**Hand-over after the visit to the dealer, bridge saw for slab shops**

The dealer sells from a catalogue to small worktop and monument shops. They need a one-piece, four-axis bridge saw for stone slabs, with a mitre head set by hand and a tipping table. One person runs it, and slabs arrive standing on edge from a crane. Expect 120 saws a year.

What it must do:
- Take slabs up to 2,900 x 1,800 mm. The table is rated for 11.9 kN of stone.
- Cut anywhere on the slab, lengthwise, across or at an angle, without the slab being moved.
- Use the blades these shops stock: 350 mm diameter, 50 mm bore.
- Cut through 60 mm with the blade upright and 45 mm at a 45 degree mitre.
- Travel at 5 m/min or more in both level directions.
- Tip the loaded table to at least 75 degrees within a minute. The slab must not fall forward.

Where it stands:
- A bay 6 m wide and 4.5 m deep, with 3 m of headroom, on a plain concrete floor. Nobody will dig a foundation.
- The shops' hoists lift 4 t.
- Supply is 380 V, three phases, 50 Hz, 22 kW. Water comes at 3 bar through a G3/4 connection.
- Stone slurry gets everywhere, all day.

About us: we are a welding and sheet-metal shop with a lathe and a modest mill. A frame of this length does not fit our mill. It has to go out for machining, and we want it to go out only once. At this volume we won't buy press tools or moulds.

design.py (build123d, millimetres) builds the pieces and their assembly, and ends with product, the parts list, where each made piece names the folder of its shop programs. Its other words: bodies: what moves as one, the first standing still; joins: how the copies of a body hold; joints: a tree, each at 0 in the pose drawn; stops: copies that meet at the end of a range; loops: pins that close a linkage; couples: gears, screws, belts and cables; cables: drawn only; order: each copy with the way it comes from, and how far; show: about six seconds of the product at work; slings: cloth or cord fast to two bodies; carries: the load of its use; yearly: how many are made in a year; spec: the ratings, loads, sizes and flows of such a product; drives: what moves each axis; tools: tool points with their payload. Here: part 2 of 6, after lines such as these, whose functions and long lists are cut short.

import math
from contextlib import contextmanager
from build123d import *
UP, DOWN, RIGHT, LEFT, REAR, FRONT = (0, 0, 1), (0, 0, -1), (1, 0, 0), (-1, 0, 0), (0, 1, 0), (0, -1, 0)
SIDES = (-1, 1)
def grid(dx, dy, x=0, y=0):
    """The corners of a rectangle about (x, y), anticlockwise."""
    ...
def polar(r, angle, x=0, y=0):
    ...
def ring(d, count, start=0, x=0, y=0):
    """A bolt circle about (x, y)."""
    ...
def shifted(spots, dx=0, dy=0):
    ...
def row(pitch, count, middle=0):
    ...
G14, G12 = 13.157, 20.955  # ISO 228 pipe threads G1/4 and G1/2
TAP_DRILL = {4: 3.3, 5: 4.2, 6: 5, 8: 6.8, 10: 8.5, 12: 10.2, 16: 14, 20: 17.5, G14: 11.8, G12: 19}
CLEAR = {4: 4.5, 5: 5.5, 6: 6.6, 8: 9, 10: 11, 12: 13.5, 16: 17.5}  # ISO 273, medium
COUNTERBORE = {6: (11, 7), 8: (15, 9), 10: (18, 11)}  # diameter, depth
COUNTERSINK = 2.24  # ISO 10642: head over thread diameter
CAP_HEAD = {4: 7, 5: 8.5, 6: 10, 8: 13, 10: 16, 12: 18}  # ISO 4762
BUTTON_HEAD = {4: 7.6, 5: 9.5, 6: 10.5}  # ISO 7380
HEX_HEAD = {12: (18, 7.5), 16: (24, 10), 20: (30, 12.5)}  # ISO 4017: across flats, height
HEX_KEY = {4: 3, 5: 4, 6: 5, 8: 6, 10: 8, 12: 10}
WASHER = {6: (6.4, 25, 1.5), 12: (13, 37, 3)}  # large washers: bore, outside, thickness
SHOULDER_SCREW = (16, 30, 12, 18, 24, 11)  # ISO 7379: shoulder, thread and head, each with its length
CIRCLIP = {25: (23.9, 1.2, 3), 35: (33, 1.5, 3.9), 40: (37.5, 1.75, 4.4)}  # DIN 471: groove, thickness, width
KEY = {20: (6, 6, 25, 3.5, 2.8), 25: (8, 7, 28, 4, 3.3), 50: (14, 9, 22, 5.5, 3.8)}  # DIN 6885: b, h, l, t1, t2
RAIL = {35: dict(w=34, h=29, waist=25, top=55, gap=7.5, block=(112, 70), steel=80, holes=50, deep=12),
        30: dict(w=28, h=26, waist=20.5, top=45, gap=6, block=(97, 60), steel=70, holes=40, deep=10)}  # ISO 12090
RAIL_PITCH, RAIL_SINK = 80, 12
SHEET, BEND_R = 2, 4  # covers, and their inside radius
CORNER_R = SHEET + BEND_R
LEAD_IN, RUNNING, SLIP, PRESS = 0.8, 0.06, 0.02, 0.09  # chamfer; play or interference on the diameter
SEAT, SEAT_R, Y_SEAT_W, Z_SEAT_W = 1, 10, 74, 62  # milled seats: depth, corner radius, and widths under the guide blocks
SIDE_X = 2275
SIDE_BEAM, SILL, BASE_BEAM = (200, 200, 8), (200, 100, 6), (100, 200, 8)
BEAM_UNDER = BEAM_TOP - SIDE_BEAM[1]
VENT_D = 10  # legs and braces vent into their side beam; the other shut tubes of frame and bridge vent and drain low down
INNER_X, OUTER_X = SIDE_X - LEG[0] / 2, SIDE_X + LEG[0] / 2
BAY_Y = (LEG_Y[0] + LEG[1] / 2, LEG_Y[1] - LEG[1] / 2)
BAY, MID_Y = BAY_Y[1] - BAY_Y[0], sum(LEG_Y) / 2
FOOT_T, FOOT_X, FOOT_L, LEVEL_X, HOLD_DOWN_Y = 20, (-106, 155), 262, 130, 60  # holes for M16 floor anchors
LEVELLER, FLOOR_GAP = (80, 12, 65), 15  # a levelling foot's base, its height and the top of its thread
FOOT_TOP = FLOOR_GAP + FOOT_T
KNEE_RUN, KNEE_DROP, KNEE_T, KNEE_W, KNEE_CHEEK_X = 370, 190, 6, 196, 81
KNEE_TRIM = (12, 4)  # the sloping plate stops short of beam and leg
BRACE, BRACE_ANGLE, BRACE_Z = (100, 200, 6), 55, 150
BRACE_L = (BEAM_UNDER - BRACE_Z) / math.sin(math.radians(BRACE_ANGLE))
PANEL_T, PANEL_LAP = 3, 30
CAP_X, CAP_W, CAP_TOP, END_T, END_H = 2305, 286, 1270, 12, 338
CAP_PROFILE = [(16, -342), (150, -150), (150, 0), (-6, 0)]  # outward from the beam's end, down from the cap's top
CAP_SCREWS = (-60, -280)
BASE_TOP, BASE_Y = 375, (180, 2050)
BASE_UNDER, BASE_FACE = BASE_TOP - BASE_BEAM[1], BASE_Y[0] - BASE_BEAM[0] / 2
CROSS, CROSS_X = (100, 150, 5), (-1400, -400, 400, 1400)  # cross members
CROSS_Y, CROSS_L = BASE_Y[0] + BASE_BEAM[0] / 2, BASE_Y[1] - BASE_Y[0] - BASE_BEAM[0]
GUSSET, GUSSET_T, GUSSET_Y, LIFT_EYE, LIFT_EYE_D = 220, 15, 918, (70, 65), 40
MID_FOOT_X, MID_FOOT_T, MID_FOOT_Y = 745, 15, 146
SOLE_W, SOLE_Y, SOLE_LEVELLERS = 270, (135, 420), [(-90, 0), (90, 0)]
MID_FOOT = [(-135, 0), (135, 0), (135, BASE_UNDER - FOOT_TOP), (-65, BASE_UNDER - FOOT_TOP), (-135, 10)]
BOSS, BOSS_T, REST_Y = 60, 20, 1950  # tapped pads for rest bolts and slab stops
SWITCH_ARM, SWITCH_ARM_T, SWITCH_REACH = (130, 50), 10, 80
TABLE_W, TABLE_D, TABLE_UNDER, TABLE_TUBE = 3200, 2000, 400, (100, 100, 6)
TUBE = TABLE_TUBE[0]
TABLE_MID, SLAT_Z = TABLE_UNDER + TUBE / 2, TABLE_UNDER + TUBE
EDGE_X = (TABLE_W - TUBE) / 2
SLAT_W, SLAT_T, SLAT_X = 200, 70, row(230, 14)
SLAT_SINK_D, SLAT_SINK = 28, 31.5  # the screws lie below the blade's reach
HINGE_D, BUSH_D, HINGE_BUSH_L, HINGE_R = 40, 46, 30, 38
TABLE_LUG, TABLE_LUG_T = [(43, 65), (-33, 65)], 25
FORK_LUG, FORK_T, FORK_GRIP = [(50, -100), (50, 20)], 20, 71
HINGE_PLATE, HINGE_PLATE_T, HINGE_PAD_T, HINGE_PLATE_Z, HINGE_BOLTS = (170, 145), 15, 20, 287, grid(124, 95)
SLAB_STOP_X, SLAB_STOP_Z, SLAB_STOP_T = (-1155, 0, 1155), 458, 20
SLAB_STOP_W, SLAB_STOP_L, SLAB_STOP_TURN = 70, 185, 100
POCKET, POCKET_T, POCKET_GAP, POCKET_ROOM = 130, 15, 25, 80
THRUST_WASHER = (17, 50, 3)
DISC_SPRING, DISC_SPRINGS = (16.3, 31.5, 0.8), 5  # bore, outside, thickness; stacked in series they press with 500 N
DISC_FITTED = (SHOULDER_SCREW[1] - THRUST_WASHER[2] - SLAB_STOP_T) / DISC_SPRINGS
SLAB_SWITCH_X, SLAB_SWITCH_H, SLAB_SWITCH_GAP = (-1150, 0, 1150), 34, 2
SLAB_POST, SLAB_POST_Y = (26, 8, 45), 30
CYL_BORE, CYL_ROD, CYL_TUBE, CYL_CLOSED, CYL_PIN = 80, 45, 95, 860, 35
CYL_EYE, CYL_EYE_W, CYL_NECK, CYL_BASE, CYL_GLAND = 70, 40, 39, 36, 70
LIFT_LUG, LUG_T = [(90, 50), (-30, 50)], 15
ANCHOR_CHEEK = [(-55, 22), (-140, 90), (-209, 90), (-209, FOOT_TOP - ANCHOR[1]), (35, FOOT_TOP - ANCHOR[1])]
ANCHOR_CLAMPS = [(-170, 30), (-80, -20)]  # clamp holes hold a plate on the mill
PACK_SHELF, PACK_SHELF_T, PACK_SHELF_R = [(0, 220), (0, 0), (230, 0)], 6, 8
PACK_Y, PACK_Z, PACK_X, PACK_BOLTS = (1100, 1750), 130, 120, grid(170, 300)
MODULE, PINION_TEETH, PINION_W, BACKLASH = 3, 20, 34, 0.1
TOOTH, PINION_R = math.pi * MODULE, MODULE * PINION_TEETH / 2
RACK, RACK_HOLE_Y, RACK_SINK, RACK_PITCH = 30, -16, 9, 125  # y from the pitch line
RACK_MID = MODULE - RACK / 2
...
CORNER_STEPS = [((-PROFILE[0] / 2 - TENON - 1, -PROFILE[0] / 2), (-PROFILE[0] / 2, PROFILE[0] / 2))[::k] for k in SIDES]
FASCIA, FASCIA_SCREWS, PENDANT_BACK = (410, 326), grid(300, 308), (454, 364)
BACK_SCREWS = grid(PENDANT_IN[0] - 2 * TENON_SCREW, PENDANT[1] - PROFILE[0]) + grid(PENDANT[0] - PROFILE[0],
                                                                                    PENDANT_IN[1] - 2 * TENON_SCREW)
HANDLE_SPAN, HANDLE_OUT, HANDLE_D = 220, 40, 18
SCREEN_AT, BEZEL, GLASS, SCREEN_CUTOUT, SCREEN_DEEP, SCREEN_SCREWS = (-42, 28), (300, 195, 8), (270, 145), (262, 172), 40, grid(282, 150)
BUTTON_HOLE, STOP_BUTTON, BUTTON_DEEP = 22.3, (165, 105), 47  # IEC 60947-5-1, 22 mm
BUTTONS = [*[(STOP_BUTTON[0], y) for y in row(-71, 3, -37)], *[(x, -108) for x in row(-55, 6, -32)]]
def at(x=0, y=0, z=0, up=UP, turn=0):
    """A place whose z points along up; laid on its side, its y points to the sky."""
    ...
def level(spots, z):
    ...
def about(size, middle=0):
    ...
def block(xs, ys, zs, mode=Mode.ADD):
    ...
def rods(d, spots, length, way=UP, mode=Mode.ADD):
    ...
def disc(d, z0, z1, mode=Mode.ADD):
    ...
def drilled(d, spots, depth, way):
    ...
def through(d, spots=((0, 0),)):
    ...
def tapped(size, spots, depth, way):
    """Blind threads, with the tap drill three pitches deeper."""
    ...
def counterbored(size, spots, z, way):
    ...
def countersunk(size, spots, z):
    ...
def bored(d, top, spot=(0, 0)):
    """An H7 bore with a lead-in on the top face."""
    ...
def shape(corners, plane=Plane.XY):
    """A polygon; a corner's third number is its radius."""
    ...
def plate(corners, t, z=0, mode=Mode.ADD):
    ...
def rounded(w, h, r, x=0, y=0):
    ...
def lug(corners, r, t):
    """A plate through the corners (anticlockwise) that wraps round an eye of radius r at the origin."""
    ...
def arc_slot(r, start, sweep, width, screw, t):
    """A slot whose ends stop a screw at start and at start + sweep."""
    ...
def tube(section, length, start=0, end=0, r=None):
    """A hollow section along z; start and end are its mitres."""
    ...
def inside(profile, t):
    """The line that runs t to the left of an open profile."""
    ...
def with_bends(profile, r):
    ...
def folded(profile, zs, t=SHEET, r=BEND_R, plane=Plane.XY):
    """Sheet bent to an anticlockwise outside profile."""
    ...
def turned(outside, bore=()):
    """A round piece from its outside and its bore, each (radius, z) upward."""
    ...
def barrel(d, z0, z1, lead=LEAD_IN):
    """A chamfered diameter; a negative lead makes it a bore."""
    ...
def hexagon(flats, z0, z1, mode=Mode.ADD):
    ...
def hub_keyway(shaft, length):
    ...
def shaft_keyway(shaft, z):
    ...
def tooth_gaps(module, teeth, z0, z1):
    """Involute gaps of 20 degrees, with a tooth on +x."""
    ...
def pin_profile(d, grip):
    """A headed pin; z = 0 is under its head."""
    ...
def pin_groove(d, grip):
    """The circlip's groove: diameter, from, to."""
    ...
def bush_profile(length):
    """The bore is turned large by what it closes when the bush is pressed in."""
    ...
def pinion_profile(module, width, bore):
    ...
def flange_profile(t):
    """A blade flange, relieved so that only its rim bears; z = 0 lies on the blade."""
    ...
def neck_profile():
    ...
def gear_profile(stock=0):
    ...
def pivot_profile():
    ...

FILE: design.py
def make_cabinet_sill():
    with BuildPart() as part:
        tube(SILL, BAY)
        spots = [*CABINET_BOLTS, *[(SIDE_X, WATER_VALVE_Y + y) for y in WATER_VALVE_SCREWS]]
        drilled(6, [(SIDE_X - x, SILL[1] / 2, y - BAY_Y[0]) for x, y in spots], SILL[2], FRONT)
    return part.part


def make_rear_brace():
    with BuildPart() as part:
        tube(BRACE, BRACE_L, -BRACE_ANGLE, 90 - BRACE_ANGLE)
    return part.part


def make_knee_cheek():
    with BuildPart() as part:
        plate([(0, 0), (-KNEE_RUN, 0), (0, -KNEE_DROP)], KNEE_T, -KNEE_T / 2)
    return part.part


def make_knee_plate():
    with BuildPart() as part:
        block(about(KNEE_W), (KNEE_TRIM[0], round(math.hypot(KNEE_RUN, KNEE_DROP)) - KNEE_TRIM[1]), (-KNEE_T, 0))
    return part.part


def make_recessed_panel():
    with BuildPart() as part:
        block(about(BAY), (0, BEAM_UNDER - BASE_TOP), (0, PANEL_T))
    return part.part


def make_flush_panel():
    wide, narrow, top = BAY / 2 + PANEL_LAP, CROSS_L / 2 - 10, BEAM_UNDER - BASE_TOP + PANEL_LAP
    half = [(narrow, -PANEL_LAP), (narrow, 10), (wide, 10), (wide, top)]  # notched round the base beams' welds
    with BuildPart() as part:
        plate(half + [(-x, y) for x, y in half[::-1]], PANEL_T)
    return part.part


def make_base_beam():
    with BuildPart() as part:
        tube(BASE_BEAM, 2 * INNER_X)
        drilled(VENT_D, [(0, -BASE_BEAM[1] / 2, INNER_X)], BASE_BEAM[2], REAR)
    return part.part


def make_cross_member():
    with BuildPart() as part:
        tube(CROSS, CROSS_L)
        drilled(CLEAR[16], [(0, CROSS[1] / 2, REST_Y - CROSS_Y)], CROSS[2], FRONT)
    return part.part


def make_lifting_gusset():
    with BuildPart() as part:
        plate([(0, 0), (GUSSET, 0), (0, GUSSET)], GUSSET_T, -GUSSET_T / 2)
        through(LIFT_EYE_D, [LIFT_EYE])
    return part.part


def make_sole_plate():
    with BuildPart() as part:
        plate(rounded(SOLE_W, SOLE_Y[1] - SOLE_Y[0], 8), FOOT_T)
        through(20, SOLE_LEVELLERS)
        through(VENT_D)
    return part.part


def make_middle_foot():
    with BuildPart() as part:
        plate(MID_FOOT, MID_FOOT_T)
    return part.part


def make_anchor_cheek():
    with BuildPart() as part:
        lug(ANCHOR_CHEEK, CYL_EYE / 2, LUG_T)
        bored(CYL_PIN, LUG_T)
        through(CLEAR[8], ANCHOR_CLAMPS)
    return part.part


def make_rear_post():
    with BuildPart() as part:
        tube(SILL, BASE_UNDER - FOOT_TOP)
    return part.part


def make_tapped_boss():
    with BuildPart() as part:
        plate(rounded(BOSS, BOSS, 6), BOSS_T)
        through(16)
    return part.part


def make_switch_arm():
    with BuildPart() as part:
        plate(rounded(*SWITCH_ARM, 6, SWITCH_REACH / 2), SWITCH_ARM_T)
        through(SENSOR_HOLE, [(SWITCH_REACH, 0)])
    return part.part


def make_hinge_pad():
    with BuildPart() as part:
        plate(rounded(*HINGE_PLATE, 8), HINGE_PAD_T)
        through(12, HINGE_BOLTS)
    return part.part


def make_pack_shelf():
    with BuildPart() as part:
        folded(PACK_SHELF, about(PACK_Y[1] - PACK_Y[0]), PACK_SHELF_T, PACK_SHELF_R)
        drilled(6, [(PACK_X + x, 0, z) for x, z in PACK_BOLTS], PACK_SHELF_T, REAR)
    return part.part


def make_end_plate():
    with BuildPart() as part:
        block(about(CAP_W), (-SHEET - END_H, -SHEET), (0, END_T))
        through(5, [(s * (SIDE_X - CAP_X) + x, Y_BELLOWS_Z[1] + TAB_HOLE - CAP_TOP) for s in SIDES for x in Y_TABS])  # fits either hand
        for s in SIDES:
            tapped(6, [(s * CAP_W / 2, y, END_T / 2) for y in CAP_SCREWS], 12, (-s, 0, 0))
    return part.part


def make_cap_shell():
    with BuildPart() as part:
        folded(CAP_PROFILE, about(CAP_W))
    return part.part


def make_cap_side():
    with BuildPart() as part:
        plate([*with_bends(CAP_PROFILE, CORNER_R), (CAP_PROFILE[-1][0], CAP_PROFILE[0][1])], SHEET, -SHEET / 2)
        through(CLEAR[6], [(END_T / 2, y) for y in CAP_SCREWS])
    return part.part


def rail_pad(holes):
    """A flat bar with a milled seat and a shoulder for a size 35 rail."""
    length = holes * RAIL_PITCH - PAD_GAP
    with BuildPart() as part:
        block(about(length), about(PAD_W), (0, PAD_H))
        block(about(length), (-RAIL[35]["w"] / 2, PAD_W / 2), (PAD_SEAT, PAD_H), Mode.SUBTRACT)
        through(8, [(x, 0) for x in row(RAIL_PITCH, holes)])
    return part.part


def make_y_rail_pad():
    return rail_pad(Y_RAIL_HOLES // 2)


def make_x_rail_pad():
    return rail_pad(X_RAIL_HOLES // 2)


def rack_bar(holes, height):
    with BuildPart() as part:
        block(about(holes * RACK_PITCH - PAD_GAP), about(RACK, RACK_MID), (0, height))
        through(8, [(x, RACK_HOLE_Y) for x in row(RACK_PITCH, holes)])
    return part.part


def make_y_rack_bar():
    return rack_bar(Y_RACK_HOLES // 2, Y_BAR_H)


def make_x_rack_bar():
    return rack_bar(X_RACK_HOLES // 2, X_BAR_H)


def make_buffer_post():
    with BuildPart() as part:
        block(about(STOP_W), (-STOP_AT, STOP_H - STOP_AT), (-STOP_T, 0))
        through(8)
    return part.part


def make_limit_dog():
    with BuildPart() as part:
        block(about(DOG[0]), about(DOG[1]), (0, DOG[2]))
    return part.part


def chain_tray(span, fixed_end):
    w, h, wall = TRAY
    with BuildPart() as part:
        block((0, span[1] - span[0]), about(w), (-wall, h - wall))
        block((0, span[1] - span[0]), about(w - 2 * wall), (0, h), Mode.SUBTRACT)
        through(4, [(fixed_end - LINK / 2 - span[0], s * CHAIN_EAR) for s in SIDES])
    return part.part


def make_y_chain_tray():
    return chain_tray(Y_TRAY_Y, Y_CHAIN_ENDS[0])


def make_y_tray_bracket():
    with BuildPart() as part:
        block((0, Y_CHAIN_X - TRAY[0] / 2 - OUTER_X), about(TRAY_BRACKET[1]), about(TRAY_BRACKET[0]))
    return part.part


def make_x_chain_tray():
    return chain_tray(X_TRAY_X, X_CHAIN_ENDS[0])


# ======== Table and its hinges

def make_table_rear_tube():
    with BuildPart() as part:
        tube(TABLE_TUBE, TABLE_W)
        drilled(6, [(0, TUBE / 2, TABLE_W / 2 + x) for x in SLAT_X], TABLE_TUBE[2], FRONT)
    return part.part


def make_table_front_tube():
    with BuildPart() as part:
        add(make_table_rear_tube())
        drilled(CLEAR[12], [(-TUBE / 2, SLAB_STOP_Z - TABLE_MID, TABLE_W / 2 + x) for x in SLAB_STOP_X], TABLE_TUBE[2], RIGHT)
    return part.part


def make_stringer():
    with BuildPart() as part:
        tube(TABLE_TUBE, TABLE_D - 2 * TUBE)
    return part.part


def make_middle_bearer():
    with BuildPart() as part:
        tube(TABLE_TUBE, 2 * MID_FOOT_X - TUBE)
    return part.part


def make_outer_bearer():
    with BuildPart() as part:
        tube(TABLE_TUBE, EDGE_X - MID_FOOT_X - TUBE)
    return part.part


def make_tube_cap():
    with BuildPart() as part:
        plate(rounded(TUBE - TABLE_TUBE[2], TUBE - TABLE_TUBE[2], 1.5 * TABLE_TUBE[2]), PANEL_T)
    return part.part


def make_table_lug():
    with BuildPart() as part:
        lug(TABLE_LUG, HINGE_R, TABLE_LUG_T)
        bored(BUSH_D, TABLE_LUG_T)
    return part.part


def make_lift_lug():
    with BuildPart() as part:
        lug(LIFT_LUG, CYL_EYE / 2, LUG_T)
        bored(CYL_PIN, LUG_T)
    return part.part


def make_slat():
    with BuildPart() as part:
        block(about(SLAT_W), about(TABLE_D), (0, SLAT_T))
        ends = [(0, y) for y in about(TABLE_D - TUBE)]
        through(CLEAR[6], ends)
        drilled(SLAT_SINK_D, level(ends, SLAT_T), SLAT_SINK, DOWN)
    return part.part


def make_slab_stop():
    half = SLAB_STOP_W / 2
    with BuildPart() as part:
        plate([(0, -half), (SLAB_STOP_L, -half, 6), (SLAB_STOP_L, half, 6), (0, half)], SLAB_STOP_T)
        disc(SLAB_STOP_W, 0, SLAB_STOP_T)
        through(SHOULDER_SCREW[0] + 0.5)
    return part.part


def pocket_plate(hole):
    with BuildPart() as part:
        plate(rounded(POCKET, POCKET, 6), POCKET_T)
        through(hole)
    return part.part


def make_pocket_back():
    return pocket_plate(SHOULDER_SCREW[2])


def make_pocket_cover():
    return pocket_plate(DISC_SPRING[1] + 2.5)


def make_pocket_wall():
    """Its two faces stop the slab stop, lying and raised."""
    half = SLAB_STOP_W / 2
    leaning = polar(half, SLAB_STOP_TURN + 90)
    with BuildPart() as part:
        plate(rounded(POCKET, POCKET, 6), POCKET_GAP)
        plate([(0, -half), (POCKET, -half), (POCKET, POCKET), polar(POCKET, SLAB_STOP_TURN, *leaning), leaning], POCKET_GAP,
              mode=Mode.SUBTRACT)
        through(POCKET_ROOM)
    return part.part


def make_slab_switch_post():
    w, t, h = SLAB_POST
    with BuildPart() as part:
        block(about(w), (0, t), (0, h))
        drilled(SENSOR_HOLE, [(0, 0, SLAB_SWITCH_H)], t, REAR)
    return part.part


def make_hinge_plate():
    with BuildPart() as part:
        plate(rounded(*HINGE_PLATE, 8), HINGE_PLATE_T)
        through(CLEAR[12], HINGE_BOLTS)
    return part.part


def make_fork_lug():
    with BuildPart() as part:
        lug(FORK_LUG, HINGE_R, FORK_T)
        bored(HINGE_D, FORK_T)
    return part.part


def make_hinge_bush():
    with BuildPart() as part:
        turned(*bush_profile(HINGE_BUSH_L))
    return part.part


def headed_pin(d, grip):
    with BuildPart() as part:
        turned(*pin_profile(d, grip))
        floor, start, end = pin_groove(d, grip)
        disc(d, start, end, Mode.SUBTRACT)
        disc(floor, start, end)
    return part.part


def make_hinge_pin():
    return headed_pin(HINGE_D, FORK_GRIP)


def make_cylinder_pin():
    return headed_pin(CYL_PIN, FORK_GRIP)


# ======== Trucks and hoods; x from the side beam's middle

def drive_seat(unit, spot, t):
    """The pilot bore and screw holes for a gearmotor that stands on a plate."""
    bored(unit["pilot"], t, spot)
    counterbored(unit["screw"], ring(unit["circle"], 4, 45, *spot), 0, UP)


def truck(side):
    own = lambda spots: [(side * (x - SIDE_X), *rest) for x, *rest in spots]
    with BuildPart() as part:
        plate(own(grid(TRUCK_X[1] - TRUCK_X[0], TRUCK_L, sum(TRUCK_X) / 2)), PLATE)
        plate(own(grid(Y_SEAT_W, TRUCK_L, Y_RAIL_X)), SEAT, mode=Mode.SUBTRACT)
        counterbored(8, own(Y_BLOCK_SCREWS), PLATE, DOWN)
        drive_seat(LARGE, *own([(Y_PINION_X, Y_PINION_Y - TRUCK_Y)]), PLATE)
        through(12, own(shifted(BRIDGE_BOLTS, dy=CHORD_Y - TRUCK_Y)))
        if side > 0:
            through(DOWEL[0], own(shifted(BRIDGE_DOWELS, dy=CHORD_Y - TRUCK_Y)))
        through(SENSOR_HOLE, own([(Y_SENSOR_X, y) for y in Y_SENSORS]))
        through(CLEAR[8], own(Y_ARM_SCREWS + TRUCK_CLAMPS))
        through(6, own([(Y_PINION_X + GUARD_FOOT_AT, Y_PINION_Y - TRUCK_Y + y) for y in COVER_FOOT_SCREWS]))
        for s, x in zip(SIDES, TRUCK_X):
            tapped(8, own([(u, s * TRUCK_L / 2, PLATE / 2) for u in TRUCK_END_SCREWS]), 15, (0, -s, 0))
            tapped(6, own([(x, y, PLATE / 2) for y in TRUCK_SIDE_SCREWS]), 12, (-s * side, 0, 0))
    return part.part


def make_left_truck():
    return truck(-1)


def make_right_truck():
    return truck(1)


def make_truck_end():
    with BuildPart() as part:
        plate(shifted([*TRUCK_END_NOTCHES, (TRUCK_X[1], HOOD_UNDER), (TRUCK_X[0], HOOD_UNDER)], -SIDE_X, -TRUCK_Z), TRUCK_END_T)
        through(5, [(x, Y_BELLOWS_Z[1] + TAB_HOLE - TRUCK_Z) for x in Y_TABS])
        countersunk(8, [(x - SIDE_X, PLATE / 2) for x in TRUCK_END_SCREWS], TRUCK_END_T)
    return part.part


def make_mirrored_truck_end():
    with BuildPart() as part:
        mirror(make_truck_end(), Plane.YZ)
    return part.part


def make_truck_skirt():
    with BuildPart() as part:
        plate(shifted(SKIRT, dy=-TRUCK_Z), PANEL_T, -PANEL_T / 2)
        through(CLEAR[6], [(y, PLATE / 2) for y in TRUCK_SIDE_SCREWS])
    return part.part


def make_hood_shell():
    with BuildPart() as part:
        folded(HOOD_PROFILE, about(TRUCK_X[1] - TRUCK_X[0] - HOOD_INNER_T))
    return part.part


def make_hood_outer_side():
    with BuildPart() as part:
        plate([(-HOOD_L / 2, 0), (HOOD_L / 2, 0), *with_bends(HOOD_PROFILE, CORNER_R)[1:3]], SHEET, -SHEET / 2)
        through(CLEAR[6], [(y, PLATE / 2) for y in TRUCK_SIDE_SCREWS])
    return part.part


def make_hood_inner_side():
    y, z = HOOD_NOTCH[0], HOOD_NOTCH[1] - TRUCK_Z
    with BuildPart() as part:
        plate([*with_bends(HOOD_PROFILE, CORNER_R)[1:], (y, HOOD_UNDER - TRUCK_Z), (y, z, 10), (HOOD_L / 2, z)], HOOD_INNER_T,
              -HOOD_INNER_T / 2)
        through(4, [(X_BELLOWS_Y[0] + u - TRUCK_Y, X_BELLOWS_Z[1] + TAB_HOLE - TRUCK_Z) for u in X_TABS])
    return part.part


def make_y_chain_arm():
    with BuildPart() as part:
        plate(shifted(Y_ARM, -SIDE_X), ARM_T)
        through(8, shifted(Y_ARM_SCREWS, -SIDE_X))
    return part.part


def make_y_chain_riser():
    w, h, wall = CHAIN_RISER
    with BuildPart() as part:
        block(about(CHAIN_END_W), about(w), (-wall, h - wall))
        block(about(CHAIN_END_W), about(w - 2 * wall), (0, h), Mode.SUBTRACT)
        through(4, [(s * CHAIN_EAR, 0) for s in SIDES])
    return part.part


# ======== Bridge

def make_chord():
    with BuildPart() as part:
        tube(CHORD, BRIDGE_L)
    return part.part


def make_bridge_post():
    with BuildPart() as part:
        tube(CHORD, POST_H)
        drilled(VENT_D, [(0, -CHORD[1] / 2, POST_VENT_Z)], CHORD[2], REAR)
        drilled(6, [(CHORD[0] / 2, x, z) for x, z in POST_SCREWS], CHORD[2], LEFT)
    return part.part


def make_riser():
    with BuildPart() as part:
        tube(RISER, CHORD[0] - 4 * CHORD[2])
    return part.part


def make_bridge_foot():
    with BuildPart() as part:
        plate(rounded(BRIDGE_FOOT_X[1] - BRIDGE_FOOT_X[0], BRIDGE_FOOT_L, 8, sum(BRIDGE_FOOT_X) / 2 - SIDE_X),
              BRIDGE_FOOT_T + BRIDGE_SEAT, -BRIDGE_SEAT)
        block([x - SIDE_X for x in BRIDGE_SEAT_X], about(BRIDGE_FOOT_L), (-BRIDGE_SEAT, 0), Mode.SUBTRACT)
        through(CLEAR[8], shifted(BRIDGE_FOOT_CLAMPS, -SIDE_X))
        through(BRIDGE_HOLE, shifted(BRIDGE_BOLTS + KEY_HOLES, -SIDE_X))
        through(DOWEL[0], shifted(BRIDGE_DOWELS, -SIDE_X))
    return part.part


def make_bridge_back():
    """Turned over, it fits the other half."""
    with BuildPart() as part:
        block(BRIDGE_BACK_X, BRIDGE_BACK_Z, (0, PANEL_T))
        through(CLEAR[6], [(x, z) for x, z in BRIDGE_BACK_SCREWS if x > 0])
    return part.part


def make_drip_strip():
    with BuildPart() as part:
        block(about(DRIP[2]), (0, DRIP[0]), (-DRIP[1], 0))
    return part.part


def make_tray_arm():
    with BuildPart() as part:
        block(about(TRAY_ARM[0]), (0, TRAY_ARM[2]), (-TRAY_ARM[1], 0))
    return part.part


# ======== Carriage

def make_saddle():
    own = lambda spots: shifted(spots, dy=-BRIDGE_Z)
    half = [(SADDLE_W / 2, SADDLE_Z[0]), (SADDLE_W / 2, SHELF_TOP), (TOWER_W / 2, SHELF_TOP, 15), (TOWER_W / 2, SADDLE_Z[1], 15)]
    with BuildPart() as part:
        plate(own(half + [(-x, *rest) for x, *rest in half[::-1]]), PLATE)
        for s in SIDES:
            for z in X_RAIL_Z:
                plate(own(rounded(SADDLE_W - 2 * X_SEAT_END, Y_SEAT_W, SEAT_R, s * SADDLE_W / 2, z)), SEAT, mode=Mode.SUBTRACT)
            block(about(Z_SEAT_W, s * Z_RAIL_X), (0, SADDLE_Z[1] - BRIDGE_Z), (PLATE - Z_SEAT, PLATE), Mode.SUBTRACT)
            tapped(8, [(s * SADDLE_W / 2, v - BRIDGE_Z, PLATE / 2) for v in WING_SCREW_Z], 15, (-s, 0, 0))
        through(CLEAR[8], own(X_BLOCK_SCREWS + Z_BLOCK_SCREWS + SADDLE_CLAMPS + [NUT_OIL_HOLE]))
        through(CLEAR[10], own(SHELF_SCREWS + shifted(NUT_BRACKET_BOLTS, dy=NUT_BRACKET_MID)))
        through(SENSOR_HOLE, own([(s * Z_SENSOR_X, Z_SENSOR_Z) for s in SIDES]))
    return part.part


def saddle_rib(t, zs):
    block(about(RIB_W), [z - NUT_BRACKET_MID for z in zs], (0, t))
    through(CLEAR[10], NUT_BRACKET_BOLTS)
    through(CLEAR[8], shifted([NUT_OIL_HOLE], dy=-NUT_BRACKET_MID))


def make_front_rib():
    with BuildPart() as part:
        saddle_rib(FRONT_RIB_T, FRONT_RIB_Z)
        block(about(RIB_W), about(Z_SEAT_W), (FRONT_RIB_T - SEAT, FRONT_RIB_T), Mode.SUBTRACT)
    return part.part


def make_rear_rib():
    with BuildPart() as part:
        saddle_rib(REAR_RIB_T, SADDLE_Z)
    return part.part


def make_shelf():
    own = lambda spots: shifted(spots, dy=-X_PINION_Y)
    with BuildPart() as part:
        block(about(SADDLE_W), (SADDLE_BACK - X_PINION_Y, SHELF_BACK - X_PINION_Y), (0, PLATE))
        plate(own(rounded(SHELF_NOTCH[0], 2 * SHELF_NOTCH[1], 8, 0, SADDLE_BACK)), PLATE, mode=Mode.SUBTRACT)
        drive_seat(LARGE, (0, 0), PLATE)
        through(SENSOR_HOLE, own([(s * X_SENSOR_X, X_SENSOR_Y) for s in SIDES]))
        through(CLEAR[8], own(X_ARM_SCREWS + SHELF_CLAMPS))
        through(6, own(SHELF_FITTINGS) + [(x, GUARD_FOOT_AT) for x in COVER_FOOT_SCREWS])
        tapped(10, own([(x, SADDLE_BACK, PLATE / 2) for x, _ in SHELF_SCREWS]), 23, REAR)
        for s in SIDES:
            tapped(8, own([(s * SADDLE_W / 2, y, PLATE / 2) for y in WING_SCREW_Y]), 15, (-s, 0, 0))
    return part.part

def make_right_wing():
    own = lambda spots: shifted(spots, -SADDLE_BACK, -BRIDGE_Z)
    with BuildPart() as part:
        plate(own(WING), WING_T)
        through(4, own([(X_BELLOWS_Y[0] + u, X_BELLOWS_Z[1] + TAB_HOLE) for u in X_TABS]))
        countersunk(8, own(WING_SCREWS), WING_T)
    return part.part


def make_left_wing():
    with BuildPart() as part:
        mirror(make_right_wing(), Plane.YZ)
    return part.part


def make_x_chain_arm():
    with BuildPart() as part:
        plate(shifted(X_ARM, dy=-X_CHAIN_Y), ARM_T)
        through(8, shifted(X_ARM_SCREWS, dy=-X_CHAIN_Y))
        through(4, [(X_CHAIN_ENDS[1] - LINK / 2 - HEAD_X, s * CHAIN_EAR) for s in SIDES])
    return part.part


def make_motor_cover():
    with BuildPart() as part:
        folded(MOTOR_COVER, (0, MOTOR_COVER_H))
    return part.part


def make_motor_cover_lid():
    with BuildPart() as part:
        plate(with_bends(MOTOR_COVER, CORNER_R), SHEET)
    return part.part


def make_pinion_guard():
    with BuildPart() as part:
        folded(PINION_GUARD, (0, PINION_GUARD_H))
    return part.part


def make_pinion_guard_floor():
    with BuildPart() as part:
        plate(with_bends(PINION_GUARD, CORNER_R), SHEET)
    return part.part


def make_cover_foot():
    with BuildPart() as part:
        plate(grid(*COVER_FOOT[:2]), COVER_FOOT[2])
        through(CLEAR[6], [(0, y) for y in COVER_FOOT_SCREWS])
    return part.part


def make_nut_bracket():
    w, h = NUT_BRACKET
    with BuildPart() as part:
        block(about(w), (-NUT_NOSE, NUT_REACH), (0, h))
        bored(NUT_BORE, h)
        tapped(8, level(NUT_BOLTS, h), 16, DOWN)
        through(8, [(0, Z_BUFFER_Y)])
        tapped(10, [(x, NUT_REACH, h / 2 + z) for x, z in NUT_BRACKET_BOLTS], 23, FRONT)
    return part.part


# ======== Ram and column; x and y from the swivel's axis, heights from the ram's underside

def make_ram_plate():
    own = lambda spots: shifted(spots, dy=-RAM_Z)
    with BuildPart() as part:
        block(about(RAM_W), (0, RAM_TOP - RAM_Z), (0, RAM_T))
        width, low, high = RAM_SLOT
        plate(own(rounded(width, high - low, 10, 0, (low + high) / 2)), RAM_T, mode=Mode.SUBTRACT)
        for s in SIDES:
            block(about(RAIL[30]["w"] + 2, s * (Z_RAIL_X + 1)), (0, RAM_TOP - RAM_Z), (0, SEAT), Mode.SUBTRACT)
        plate(own(rounded(SUPPORT_SEAT[0], 2 * SUPPORT_SEAT[1], SEAT_R, 0, RAM_TOP)), SEAT, RAM_T - SEAT, Mode.SUBTRACT)
        through(6, own(COLUMN_BACK_SCREWS))
        through(8, own(Z_RAIL_SCREWS))
        through(10, own(SUPPORT_SCREWS + Z_FLAGS))
        through(CLEAR[8], own(RAM_CLAMPS))
        counterbored(8, own(MOUNT_SCREWS), 0, UP)
    return part.part


def make_ram_base():
    with BuildPart() as part:
        block(about(RAM_W), (RAM_FRONT - HEAD_Y, RAM_FACE - HEAD_Y), (0, PLATE))
        through(GEAR_HOLE)
        disc(SLEW_SEAT, 0, SLEW_RECESS, Mode.SUBTRACT)
        through(8, SLEW_OUTER)
        through(SENSOR_HOLE, [HOME_SWITCH])
        through(CLEAR[8], RAM_BASE_CLAMPS)
    return part.part


def make_ram_cheek():
    with BuildPart() as part:
        plate(shifted(RAM_CHEEK, -HEAD_Y, -RAM_Z), RAM_CHEEK_T, -RAM_CHEEK_T / 2)
        through(6, shifted(COLUMN_SCREWS, -HEAD_Y, -RAM_Z))
    return part.part


def drive_mount(xs, reach, screws):
    with BuildPart() as part:
        block(xs, (-MOUNT_NOSE, reach), (0, MOUNT_T))
        drive_seat(SMALL, (0, 0), MOUNT_T)
        tapped(8, [(x, reach, MOUNT_T / 2) for x in screws], 18, FRONT)
    return part.part


def make_z_drive_mount():
    return drive_mount(Z_MOUNT_X, SUPPORT_CENTRE, Z_MOUNT_SCREWS)


def make_c_drive_mount():
    return drive_mount(C_MOUNT_X, RAM_FACE - HEAD_Y, C_MOUNT_SCREWS)


def make_column_cover():
    with BuildPart() as part:
        folded(COLUMN_PROFILE, (0, COLUMN_TOP - SHEET - RAM_Z))
        drilled(CLEAR[6], [(-COLUMN_W / 2, y - HEAD_Y, z - RAM_Z) for y, z in COLUMN_SCREWS], COLUMN_W, RIGHT)
    return part.part


def make_column_lid():
    with BuildPart() as part:
        plate(with_bends(COLUMN_PROFILE, CORNER_R), SHEET)
    return part.part


def entry_window(x, y, t=SHEET, hole=TAP_DRILL[4]):
    """The cut-out and screw holes for a cable entry frame."""
    plate(rounded(*ENTRY_WINDOW, 3, x, y), t, mode=Mode.SUBTRACT)
    through(hole, shifted(ENTRY_SCREWS, x, y))


def make_column_back():
    """It stays on the ram with the cables when the cover is drawn off to the front."""
    (inner, drop), outer = COLUMN_BACK_LEG, COLUMN_W / 2 - SHEET - 1
    half = [(inner, 0, 6), (inner, -drop), (outer, -drop), (outer, COLUMN_TOP - SHEET - 1 - RAM_TOP)]
    with BuildPart() as part:
        plate(half + [(-x, *rest) for x, *rest in half[::-1]], PANEL_T)
        entry_window(RAM_ENTRY[0], RAM_ENTRY[1] - RAM_TOP, PANEL_T, 4)
        through(CLEAR[6], shifted(COLUMN_BACK_SCREWS, dy=-RAM_TOP))
    return part.part


def pinion(module, width, shaft):
    with BuildPart() as part:
        turned(*pinion_profile(module, width, shaft))
        tooth_gaps(module, PINION_TEETH, 0, width)
        hub_keyway(shaft, width)
    return part.part


def make_rack_pinion():
    return pinion(MODULE, PINION_W, LARGE["shaft"])


def make_swivel_pinion():
    return pinion(C_MODULE, C_PINION_W, SMALL["shaft"])


def keeper(unit):
    """The disc that draws a pinion against its shaft's collar."""
    d, t = unit["keeper"]
    with BuildPart() as part:
        disc(d, 0, t)
        countersunk(unit["screw"], [(0, 0)], t)
    return part.part


def make_rack_pinion_keeper():
    return keeper(LARGE)


def make_swivel_pinion_keeper():
    return keeper(SMALL)


# ======== Swivel, yoke and saw head

def make_swivel_gear():
    with BuildPart() as part:
        turned(*gear_profile())
        tooth_gaps(C_MODULE, C_TEETH, GEAR_H - GEAR_W, GEAR_H)
        through(CLEAR[8], SLEW_INNER[::2])
    return part.part


def make_neck():
    with BuildPart() as part:
        turned(*neck_profile())
        through(CLEAR[8], SLEW_INNER)
    return part.part


def make_yoke_top():
    with BuildPart() as part:
        plate(grid(YOKE_W, YOKE_D), YOKE_T)
        bored(SLEW_BORE, YOKE_T)
        through(CLEAR[8], SLEW_INNER + YOKE_CLAMPS)
        through(10, [HOME_SWITCH])
    return part.part


def make_yoke_cheek():
    with BuildPart() as part:
        plate(YOKE_CHEEK, YOKE_T)
        bored(HINGE_D, YOKE_T)
        arc_slot(CLAMP_R, CLAMP_ANGLE - MITRE_TRIM, MITRE + 2 * MITRE_TRIM, CLAMP_SLOT, 12, YOKE_T)
        through(CHEEK_PORT_D, [CHEEK_PORT])
        through(8, PIVOT_SCREWS)
        through(6, [(CHEEK_PORT[0] + y, CHEEK_PORT[1]) for y in BOX_SCREWS])
        through(4, SCALE_SCREWS)
        through(CLEAR[8], CHEEK_CLAMPS)
        tapped(6, [(CHEEK_Y[0], z, YOKE_T / 2) for z in YOKE_FRONT_SCREWS], 12, RIGHT)
    return part.part


def make_yoke_front():
    with BuildPart() as part:
        plate(rounded(YOKE_W, YOKE_FRONT_H, 4, 0, YOKE_TOP - PIVOT_Z - YOKE_FRONT_H / 2), PANEL_T)
        through(CLEAR[6], [(x, z) for x in about(YOKE_W - YOKE_T) for z in YOKE_FRONT_SCREWS])
    return part.part


def make_pivot_pin():
    with BuildPart() as part:
        turned(*pivot_profile())
        through(CLEAR[8], PIVOT_SCREWS)
    return part.part


def make_pivot_bush():
    with BuildPart() as part:
        turned(*bush_profile(YOKE_T - 1))
    return part.part


def make_mitre_scale():
    with BuildPart() as part:
        disc(2 * SCALE_R[1], 0, SHEET)
        through(2 * SCALE_R[0])
        plate(SCALE_FIELD, SHEET, mode=Mode.INTERSECT)
        through(CLEAR[4], SCALE_SCREWS)
        with BuildSketch(Plane.XY.offset(SHEET)):
            for angle, length in TICKS:
                with PolarLocations(SCALE_R[1], 1, angle):
                    Rectangle(2 * length, TICK_W)
        extrude(amount=-TICK_DEEP, mode=Mode.SUBTRACT)
    return part.part


def make_laser_arm():
    with BuildPart() as part:
        folded(LASER_ARM, about(LASER_ARM_H), LASER_ARM_T, LASER_ARM_R)
        drilled(CLEAR[6], [(x, 0, 0) for x, _ in LASER_ARM_SCREWS], LASER_ARM_T, REAR)
        drilled(CLEAR[6], [(LASER_AT[0], BLADE_Y - MOTOR_FACE, z) for z in LASER_SCREWS], LASER_ARM_T, LEFT)
    return part.part


def make_cradle_ear():
    with BuildPart() as part:
        plate(EAR, YOKE_T)
        bored(BUSH_D, YOKE_T)
        through(12, [CLAMP, SPRING_FOOT])
    return part.part


def make_spring_boss():
    with BuildPart() as part:
        plate(rounded(SPRING_BOSS, SPRING_BOSS, 6), YOKE_T)
        through(12)
    return part.part


def make_cradle_plate():
    with BuildPart() as part:
        block(CRADLE_REACH, CRADLE_Y, (0, CRADLE_T))
        block((0, -CRADLE_REACH[0]), (POINTER[0] - POINTER_TAB, POINTER[0]), (0, CRADLE_T))
        through(CLEAR[12], CRADLE_BOLTS)
        through(12, [(-MITRE_STOP_X, s * MITRE_STOP_Y) for s in SIDES])
        through(SENSOR_HOLE, [(MITRE_STOP_X, -MITRE_STOP_Y)])
    return part.part


def make_inner_flange():
    with BuildPart() as part:
        turned(*flange_profile(INNER_FLANGE_T))
        hub_keyway(ARBOR, INNER_FLANGE_T)
        for s in SIDES:
            drilled(SPANNER_HOLE[0], [(0, s * FLANGE_D / 2, FLANGE_RIM / 2)], SPANNER_HOLE[1], (0, -s, 0))
    return part.part


def make_outer_flange():
    with BuildPart() as part:
        turned(*flange_profile(OUTER_FLANGE_T))
    return part.part


def make_guard_back():
    with BuildPart() as part:
        plate(with_bends(inside(GUARD, SHEET), CORNER_R), GUARD_BACK_T)
        disc(2 * GUARD_BULGE, 0, GUARD_BACK_T)
        through(MOTOR_SPIGOT[0] + 1)
        through(CLEAR[10], MOTOR_FACE_BOLTS)
        through(NOZZLE_HOLE, [(x, MANIFOLD_Y) for x in NOZZLE_X])
        through(6, MANIFOLD_SCREWS + LASER_ARM_SCREWS)
        for spot, way in GUARD_FIXINGS:
            tapped(6, [tuple(Vector(spot) - Vector(way) * SHEET)], 12, tuple(-Vector(way)))
    return part.part


def make_guard_rim():
    with BuildPart() as part:
        folded(GUARD, (0, GUARD_DEPTH))
        for spot, way in GUARD_FIXINGS:
            drilled(CLEAR[6], [tuple(Vector(spot) + Vector(way))], 2 * SHEET, tuple(-Vector(way)))
        drilled(CLEAR[5], [(GUARD[0][0], FLAP_Y, FLAP_Z + z) for z in FLAP_SCREWS], SHEET, LEFT)
    return part.part


def guard_outline(root):
    """The front as far down as the chin's root."""
    foot = GUARD[0][1]
    return shape([*with_bends(GUARD, CORNER_R), (-CHIN_W / 2, foot), (-CHIN_W / 2, root), (CHIN_W / 2, root), (CHIN_W / 2, foot)])


def chin_outline(root):
    with BuildSketch() as sketch:
        with BuildLine():
            bulge = ThreePointArc((-CHIN_W / 2, root), (0, root - CHIN_DROP), (CHIN_W / 2, root))
            Line(bulge @ 1, bulge @ 0)
        make_face()
    return sketch.sketch


def make_guard_front():
    bend = Axis((0, CHIN_Y, -BEND_R), RIGHT)
    with BuildPart() as part:
        extrude(guard_outline(CHIN_Y), SHEET, dir=UP)
        revolve(part.faces().sort_by(Axis.Y)[0], bend, MITRE)
        extrude(chin_outline(CHIN_Y).rotate(bend, MITRE), SHEET, dir=Vector(UP).rotate(Axis.X, MITRE))
    return part.part


def make_splash_flap():
    (front, low, r), *others = rounded(*FLAP[:2], 3, 0, (FLAP_STRIP[1] - FLAP[1]) / 2)
    with BuildPart() as part:
        plate([(front, low + FLAP_CORNER, r), (front + FLAP_CORNER, low, r), *others], FLAP[2])
        through(CLEAR[5], [(x, 0) for x in FLAP_SCREWS])
    return part.part


def make_flap_strip():
    with BuildPart() as part:
        plate(rounded(*FLAP_STRIP[:2], 3), FLAP_STRIP[2])
        through(5, [(x, 0) for x in FLAP_SCREWS])
    return part.part


def make_water_manifold():
    with BuildPart() as part:
        block(MANIFOLD_X, about(MANIFOLD[0], MANIFOLD_Y), (-MANIFOLD[1], 0))
        inlet = [(MANIFOLD_X[0], MANIFOLD_Y, -MANIFOLD[1] / 2)]
        tapped(G12, inlet, PORT_DEEP, RIGHT)
        drilled(GALLERY[0], inlet, GALLERY[1], RIGHT)
        outlets = [(x, MANIFOLD_Y, 0) for x in NOZZLE_X]
        drilled(G14, outlets, OUTLET_DEEP, DOWN)
        drilled(TAP_DRILL[G14], outlets, MANIFOLD[1] / 2, DOWN)
        through(CLEAR[6], MANIFOLD_SCREWS)
    return part.part


# ======== Cabinet

def make_cabinet_shell():
    with BuildPart() as part:
        folded(CABINET_PROFILE, about(CABINET_L - 2 * SHEET))
        drilled(CLEAR[6], [(x - CABINET_X[0], 0, CABINET_MID[0] - y) for x, y in CABINET_BOLTS], SHEET, REAR)
    return part.part


def make_cabinet_front_end():
    with BuildPart() as part:
        plate(with_bends(CABINET_PROFILE, CORNER_R), SHEET)
        through(LEAD_HOLE, [(SIDE_X - CABINET_X[0], LEAD_Z - BASE_TOP)])
    return part.part


def make_cabinet_rear_end():
    own = lambda spots: shifted(spots, -CABINET_X[0], -BASE_TOP)
    with BuildPart() as part:
        plate(with_bends(CABINET_PROFILE, CORNER_R), SHEET)
        for spot in own([(ENTRY_X, UPPER_ENTRY_Z), (ENTRY_X, LOWER_ENTRY_Z)]):
            entry_window(*spot)
        through(FAN_HOLE, own(FANS))
        through(ISOLATOR_BODY[0] + 1, own([(ENTRY_X, ISOLATOR_Z)]))
        through(TAP_DRILL[4], own(END_WALL_SCREWS))
    return part.part


def make_cabinet_face():
    with BuildPart() as part:
        plate(grid(CABINET_L, CABINET_H + UPSTAND, 0, UPSTAND / 2), FACE_T)
        plate(rounded(*OPENING, 8), FACE_T, mode=Mode.SUBTRACT)
    return part.part


def make_cabinet_door():
    """Folded back at the top, at the bottom and on the hinges' side."""
    w, h, edge = DOOR[0] / 2, DOOR[1] / 2, SHEET - DOOR_FLANGE
    with BuildPart() as part:
        folded([(h, edge), (h, SHEET), (-h, SHEET), (-h, edge)], (CORNER_R - w, w), plane=Plane.YZ)
        folded([(0, SHEET), (-w, SHEET), (-w, edge)], about(LAP_L), plane=Plane.XZ)
        length, width, height = LOUVRE
        for z, mode in ((SHEET, Mode.ADD), (0, Mode.SUBTRACT)):
            with Locations(*[at(x, y, z + height / 2, FRONT) for x, y in LOUVRES]):
                Wedge(length, height, width, height, width, length - height, width, mode=mode)
        through(LOCK_HOLE, [(LOCKS_AT[0], s * LOCKS_AT[1]) for s in SIDES])
        through(CLEAR[4], shifted(EXIT_FILTER_SCREWS, dy=LOUVRE_Y))
    return part.part


def make_mirrored_cabinet_door():
    with BuildPart() as part:
        mirror(make_cabinet_door(), Plane.YZ)
    return part.part


def make_door_lap():
    with BuildPart() as part:
        folded(DOOR_LAP, about(LAP_L))
    return part.part


def make_board_bar():
    with BuildPart() as part:
        block(about(BOARD_BAR[0]), about(BOARD_BAR[2]), (0, BOARD_BAR[1]))
        through(6, [(0, y) for _, y in BOARD_SCREWS[1:3]])
    return part.part


def make_mounting_plate():
    with BuildPart() as part:
        plate(rounded(*BOARD, 5), BOARD_T, -BOARD_T)
        through(CLEAR[6], BOARD_SCREWS)
        through(4, UNIT_SCREWS + HAT_RAIL_SCREWS)
    return part.part


# ======== Pendant

def make_arm_bracket():
    with BuildPart() as part:
        plate(rounded(*BRACKET, 8), BRACKET_T)
        through(CLEAR[8], BRACKET_BOLTS)
    return part.part


def make_lower_lug():
    with BuildPart() as part:
        plate(LOWER_LUG, BRACKET_T)
        through(ARM_PIN)
        arc_slot(ARM_CLAMP_R, ARM_SWING - 90, ARM_TURN, CLEAR[12], 12, BRACKET_T)
    return part.part


def make_upper_lug():
    with BuildPart() as part:
        plate(UPPER_LUG, BRACKET_T)
        through(ARM_PIN)
    return part.part


def make_knuckle():
    with BuildPart() as part:
        block(about(KNUCKLE), (-KNUCKLE_NOSE, KNUCKLE / 2), about(KNUCKLE))
        through(ARM_PIN)
        tapped(12, [(0, -ARM_CLAMP_R, -KNUCKLE / 2)], 28, UP)
    return part.part


def make_arm_pin():
    return headed_pin(ARM_PIN, ARM_GRIP)


def make_pendant_arm():
    with BuildPart() as part:
        tube(ARM_TUBE, ARM_REACH - KNUCKLE_NOSE, end=45)
        drilled(LEAD_HOLE, [(ARM_TUBE[0] / 2, 0, LEAD_IN_ARM)], ARM_TUBE[2], LEFT)
    return part.part


def make_pendant_post():
    with BuildPart() as part:
        tube(ARM_TUBE, POST_L, start=45)
    return part.part


def make_post_flange():
    with BuildPart() as part:
        plate(rounded(*POST_FLANGE, 10), POST_FLANGE_T)
        through(LEAD_HOLE)
        through(6, POST_BOLTS)
    return part.part


def case_screw_holes(spots):
    """Screws bear on the outer wall; their heads pass through the inner one."""
    drilled(CLEAR[6], [(PROFILE[0] / 2, *spot) for spot in spots], PROFILE[2], LEFT)
    drilled(COUNTERBORE[6][0], [(-PROFILE[0] / 2, *spot) for spot in spots], PROFILE[2], RIGHT)


def case_profile(length):
    """A side of the pendant's case: x points out of the case, y to its front."""
    tube(PROFILE, length, r=PROFILE_R)
    drilled(CLEAR[4], [(0, -PROFILE[1] / 2, z) for z in (TENON_SCREW, length - TENON_SCREW)], PROFILE[2], REAR)


def make_case_top():
    with BuildPart() as part:
        case_profile(PENDANT_IN[0])
        drilled(4, [(z - (PENDANT[1] - PROFILE[0]) / 2, PROFILE[1] / 2, x + PENDANT_IN[0] / 2) for x, z in FASCIA_SCREWS[2:]], PROFILE[2],
                FRONT)
    return part.part


def make_case_bottom():
    with BuildPart() as part:
        add(make_case_top())
        post = PENDANT_IN[0] / 2 + POST_ASIDE
        case_screw_holes([(y, x + post) for x, y in POST_BOLTS])
        drilled(GROMMET[0] + 2, [(PROFILE[0] / 2, 0, post)], PROFILE[2], LEFT)
        drilled(LEAD_HOLE, [(-PROFILE[0] / 2, 0, post)], PROFILE[2], RIGHT)
    return part.part


def make_case_side():
    with BuildPart() as part:
        case_profile(PENDANT_IN[1])
        case_screw_holes([(0, z) for z in about(HANDLE_SPAN, PENDANT_IN[1] / 2)])
    return part.part


def make_case_corner():
    w, deep, _ = PROFILE
    with BuildPart() as part:
        plate(CORNER_SECTION, deep, -deep / 2)
        for hollow in CORNER_HOLLOWS:
            plate(hollow, deep, -deep / 2, Mode.SUBTRACT)
        for s, step in zip(SIDES, TENON_STEPS):
            for xs, ys in CORNER_STEPS:
                block(xs, ys, (s * (deep / 2 - step), s * deep / 2), Mode.SUBTRACT)
        tapped(4, level([(-w / 2 - TENON_SCREW, 0), (0, -w / 2 - TENON_SCREW)], TENON_STEPS[0] - deep / 2), 12, UP)
    return part.part


def make_fascia():
    with BuildPart() as part:
        plate(rounded(*FASCIA, 6), SHEET)
        plate(rounded(SCREEN_CUTOUT[0] + 1, SCREEN_CUTOUT[1] + 1, 1, *SCREEN_AT), SHEET, mode=Mode.SUBTRACT)
        through(BUTTON_HOLE, [STOP_BUTTON, *BUTTONS])
        through(CLEAR[4], FASCIA_SCREWS + shifted(SCREEN_SCREWS, *SCREEN_AT))
    return part.part


def make_case_back():
    with BuildPart() as part:
        plate(rounded(*PENDANT_BACK, 18), SHEET)
        through(CLEAR[4], BACK_SCREWS)
    return part.part


# ======== Bought: fasteners

def screw(name):
    """A standard screw; its origin is the face that bears on the work, or the top of a countersunk or headless one."""
    kind, size = name.split()
    d, length = (float(v) for v in size.lstrip("M").split("x"))
    shank = [(d / 2 - 0.5, -length), (d / 2, 0.5 - length)]
    with BuildPart() as part:
        if kind == "ISO4762":
            turned([*shank, (d / 2, 0), (CAP_HEAD[d] / 2, 0), (CAP_HEAD[d] / 2, 0.9 * d), (CAP_HEAD[d] / 2 - 0.1 * d, d)])
            hexagon(HEX_KEY[d], 0.45 * d, d, Mode.SUBTRACT)
        elif kind == "ISO7380":
            r = BUTTON_HEAD[d] / 2
            turned([*shank, (d / 2, 0), (r, 0), (r, 0.12 * d), (0.78 * r, 0.36 * d), (0.45 * r, 0.55 * d)])
            hexagon(HEX_KEY[d] * 0.75, 0.22 * d, d, Mode.SUBTRACT)
        elif kind == "ISO10642":
            turned([*shank, (d / 2, (1 - COUNTERSINK) * d / 2), (COUNTERSINK * d / 2, 0)])
            hexagon(HEX_KEY[d] - 1, -0.4 * d, 0, Mode.SUBTRACT)
        elif kind == "ISO4017":
            turned([*shank, (d / 2, 0)])
            hexagon(HEX_HEAD[d][0], 0, HEX_HEAD[d][1])
        elif kind == "ISO4026":
            turned([*shank, (d / 2, 0)])
            hexagon(d / 2, -0.4 * d, 0, Mode.SUBTRACT)
        else:
            turned([(0.1 * d, -length), (d / 2, 0.8 * d - length), (d / 2, 0), (0.95 * d, 0), (0.95 * d, 0.5 * d), (0.62 * d, 0.83 * d)])
            hexagon(d / 2, 0.4 * d, d, Mode.SUBTRACT)
    return part.part


def washer(bore, d, t):
    with BuildPart() as part:
        disc(d, 0, t)
        through(bore)
    return part.part


def make_slat_washer():
    return washer(*WASHER[6])


def make_clamp_washer():
    return washer(*WASHER[12])


def make_clamp_shim():
    return washer(*WASHER[12][:2], EAR_PLAY)


def make_pivot_shim():
    return washer(*PIVOT_SHIM, EAR_PLAY)


def make_arm_shim():
    return washer(*ARM_SHIM, EAR_PLAY)


def make_bridge_washer():
    return washer(*BRIDGE_WASHER)


def make_thrust_washer():
    return washer(*THRUST_WASHER)


def make_spring_washer():
    bore, d, t = DISC_SPRING
    low, high = about(DISC_FITTED)
    with BuildPart() as part:
        turned([(d / 2 - t, low), (d / 2, low), (d / 2, low + t), (bore / 2 + t, high)], [(bore / 2, high - t), (bore / 2, high)])
    return part.part

def make_shoulder_screw():
    d, length, thread, reach, head, height = SHOULDER_SCREW
    with BuildPart() as part:
        turned([(thread / 2 - 0.5, -reach), (thread / 2, 0.5 - reach), (thread / 2, 0), ((d - RUNNING) / 2, 0), ((d - RUNNING) / 2, length),
                *barrel(head, length, length + height)])
        hexagon(d / 2, length + height / 2, length + height, Mode.SUBTRACT)
    return part.part


def make_earth_stud():
    with BuildPart() as part:
        disc(STUD_FLANGE[0], 0, STUD_FLANGE[1])
        turned(barrel(6, 0, STUD_L, 0.5))
    return part.part


def make_earth_nut():
    with BuildPart() as part:
        hexagon(10, 0, 6)
        disc(14.2, 0, 1.1)
        through(6)
    return part.part


def circlip(shaft):
    groove, t, width = CIRCLIP[shaft]
    with BuildPart() as part:
        rods(groove + 1.6 * width, [(0, 0.2 * width, 0)], t)
        ears = [(s * 1.3 * width, -groove / 2 - 0.6 * width) for s in SIDES]
        rods(1.5 * width, level(ears, 0), t)
        through(groove)
        through(0.55 * width, ears)
        block(about(width), (-groove, 0), (0, t), Mode.SUBTRACT)
    return part.part


def key(shaft):
    with BuildPart() as part:
        with BuildSketch():
            SlotOverall(KEY[shaft][2], KEY[shaft][0])
        extrude(amount=KEY[shaft][1])
        chamfer(part.edges().filter_by(Plane.XY), 0.3)
    return part.part


def make_bridge_dowel():
    with BuildPart() as part:
        turned(barrel(DOWEL[0], 0, DOWEL[1]))
    return part.part


def thin_nut(d):
    with BuildPart() as part:
        hexagon(HEX_HEAD[d][0], 0, d / 2)
        through(d)
    return part.part


def make_sensor_nut():
    return thin_nut(SENSOR_D)


def make_rest_nut():
    return thin_nut(16)


def make_mitre_stop_nut():
    return thin_nut(12)


def make_levelling_nut():
    return thin_nut(20)


def make_levelling_foot():
    d, h, top = LEVELLER
    with BuildPart() as part:
        turned([(d / 2, 0), (d / 2, h / 2), (d / 4, h)])
        turned(barrel(20, 0, top))
        hexagon(14, top, top + h)
    return part.part


def make_buffer():
    with BuildPart() as part:
        turned(barrel(BUFFER_D, 0, BUFFER_H, 2))
        disc(8, -BUFFER_STUD, 0)
    return part.part


def make_proximity_switch():
    with BuildPart() as part:
        turned(barrel(SENSOR_D, 0, SENSOR_L, 0.5))
        disc(9, SENSOR_L, SENSOR_L + SENSOR_PLUG)
    return part.part


# ======== Bought: guides and drives

def rail_section(size, length, play=0, mode=Mode.ADD):
    w, waist, h = RAIL[size]["w"] / 2 + play, RAIL[size]["waist"] / 2 + play, RAIL[size]["h"]
    half = [(w, -play), (w, 0.45 * h), (waist, 0.58 * h), (waist, 0.68 * h), (w, 0.8 * h), (w, 0.95 * h + play), (w - 0.05 * h, h + play)]
    extrude(shape(half + [(-y, z) for y, z in half[::-1]], Plane.YZ), length / 2, both=True, mode=mode)


def rail(size, holes):
    with BuildPart() as part:
        rail_section(size, holes * RAIL_PITCH)
        with Locations(*[(x, 0, RAIL[size]["h"]) for x in row(RAIL_PITCH, holes)]):
            CounterBoreHole(CLEAR[8] / 2, 7, RAIL_SINK)
    return part.part


def make_y_rail():
    return rail(35, Y_RAIL_HOLES)


def make_x_rail():
    return rail(35, X_RAIL_HOLES)


def make_z_rail():
    return rail(30, Z_RAIL_HOLES)


def guide_block(size):
    unit = RAIL[size]
    with BuildPart() as part:
        block(about(unit["steel"]), about(unit["block"][1]), (unit["gap"], unit["top"]))
        block(about(unit["block"][0]), about(unit["block"][1] - 2), (unit["gap"], unit["top"] - 4))  # end caps
        rail_section(size, unit["block"][0], 0.05, Mode.SUBTRACT)
        drilled(8, level(grid(unit["holes"], unit["holes"]), unit["top"]), unit["deep"], DOWN)
    return part.part


def make_guide_block():
    return guide_block(35)


def make_z_guide_block():
    return guide_block(30)


def rack(teeth, holes):
    """Teeth toward +y, the pitch line on y = 0, a gap at x = 0."""
    slope = math.tan(math.radians(20))
    flank = [(TOOTH / 4 + y * slope, y) for y in (-1.25 * MODULE, MODULE)]
    tooth = flank + [(TOOTH - x, y) for x, y in flank[::-1]]
    half, root, back = teeth * TOOTH / 2, -1.25 * MODULE, MODULE - RACK
    edge = [(k * TOOTH + x - half, y) for k in range(teeth) for x, y in tooth]
    with BuildPart() as part:
        plate([(-half, root), (-half, back), (half, back), (half, root), *edge[::-1]], RACK)
        with Locations(*[(x, RACK_HOLE_Y, RACK) for x in row(RACK_PITCH, holes)]):
            CounterBoreHole(CLEAR[8] / 2, 7, RACK_SINK)
    return part.part


def make_y_rack():
    return rack(Y_RACK_TEETH, Y_RACK_HOLES)


def make_x_rack():
    return rack(X_RACK_TEETH, X_RACK_HOLES)


def gearbox(unit):
    """The parts of a servo gearmotor share one origin: its mounting face, with the shaft pointing down."""
    with BuildPart() as part:
        turned(barrel(unit["pilot"] - SLIP, -4, 1))
        disc(unit["body"], 0, unit["gear"])
        plate(rounded(unit["frame"], unit["frame"], 8), unit["gear"] / 4, unit["gear"] * 3 / 4)
        through(unit["collar"] + RUNNING)
        disc(unit["pilot"] + RUNNING, CARRIER_Z - RUNNING, unit["gear"] / 2 + RUNNING, Mode.SUBTRACT)
        drilled(unit["screw"], level(ring(unit["circle"], 4, 45), 0), unit["deep"], UP)
    return part.part


def output_shaft(unit):
    end = -unit["neck"] - unit["seat"]
    with BuildPart() as part:
        turned(barrel(unit["shaft"] - SLIP, end, 0))
        disc(unit["collar"], -unit["neck"], CARRIER_Z)
        disc(unit["pilot"], CARRIER_Z, unit["gear"] / 2)  # planet carrier
        shaft_keyway(unit["shaft"], end + unit["seat"] / 2)
        drilled(unit["screw"], [(0, 0, end)], 2 * unit["screw"], UP)
    return part.part


def servo(unit):
    frame, low, high = unit["frame"], unit["gear"], unit["gear"] + unit["motor"]
    with BuildPart() as part:
        plate(rounded(frame, frame, 8), frame / 10, low)
        plate(rounded(frame, frame, 0.35 * frame), unit["motor"] - ENCODER_H, low)
        turned(barrel(0.85 * frame, high - ENCODER_H - 3, high, 3))  # encoder cap
        rods(frame / 12, level(grid(0.87 * frame, 0.87 * frame), low), frame / 6)
        plugs = [(frame / 2 + PLUG_OUT, y) for y in about(PLUG_APART)]
        rods(24, level(plugs, high - 60), 60)  # keyed M23 plugs for power and encoder
        rods(20, [(0, y, high - 48) for _, y in plugs], frame / 2 + PLUG_OUT, RIGHT)
        disc(unit["shaft"] + RUNNING, low, high - 10, Mode.SUBTRACT)
        disc(frame / 2 + 1, low + 20 - RUNNING, high - 2 * ENCODER_H + RUNNING, Mode.SUBTRACT)
    return part.part


def servo_rotor(unit):
    low, high = unit["gear"], unit["gear"] + unit["motor"]
    with BuildPart() as part:
        disc(unit["shaft"], low / 2 + RUNNING, high - 12)  # its nose is the sun wheel
        disc(unit["frame"] / 2, low + 20, high - 2 * ENCODER_H)
    return part.part


def make_ball_screw():
    with BuildPart() as part:
        turned(barrel(SCREW_D, -SCREW_L, 0))
        disc(JOURNAL, 0, JOURNAL_L)
        turned(barrel(SMALL["shaft"] - SLIP, 0, JOURNAL_L + DRIVE_END_L))
        shaft_keyway(SMALL["shaft"], JOURNAL_L + DRIVE_END_L / 2)
    return part.part


def make_ball_nut():
    with BuildPart() as part:
        disc(NUT_FLANGE, 0, NUT_FLANGE_T)
        block(about(NUT_FLATS), about(NUT_FLANGE), (0, NUT_FLANGE_T), Mode.INTERSECT)
        turned(barrel(NUT_D - SLIP, NUT_FLANGE_T - NUT_L, 1))
        through(SCREW_D + RUNNING)
        through(CLEAR[8], NUT_BOLTS)
    return part.part
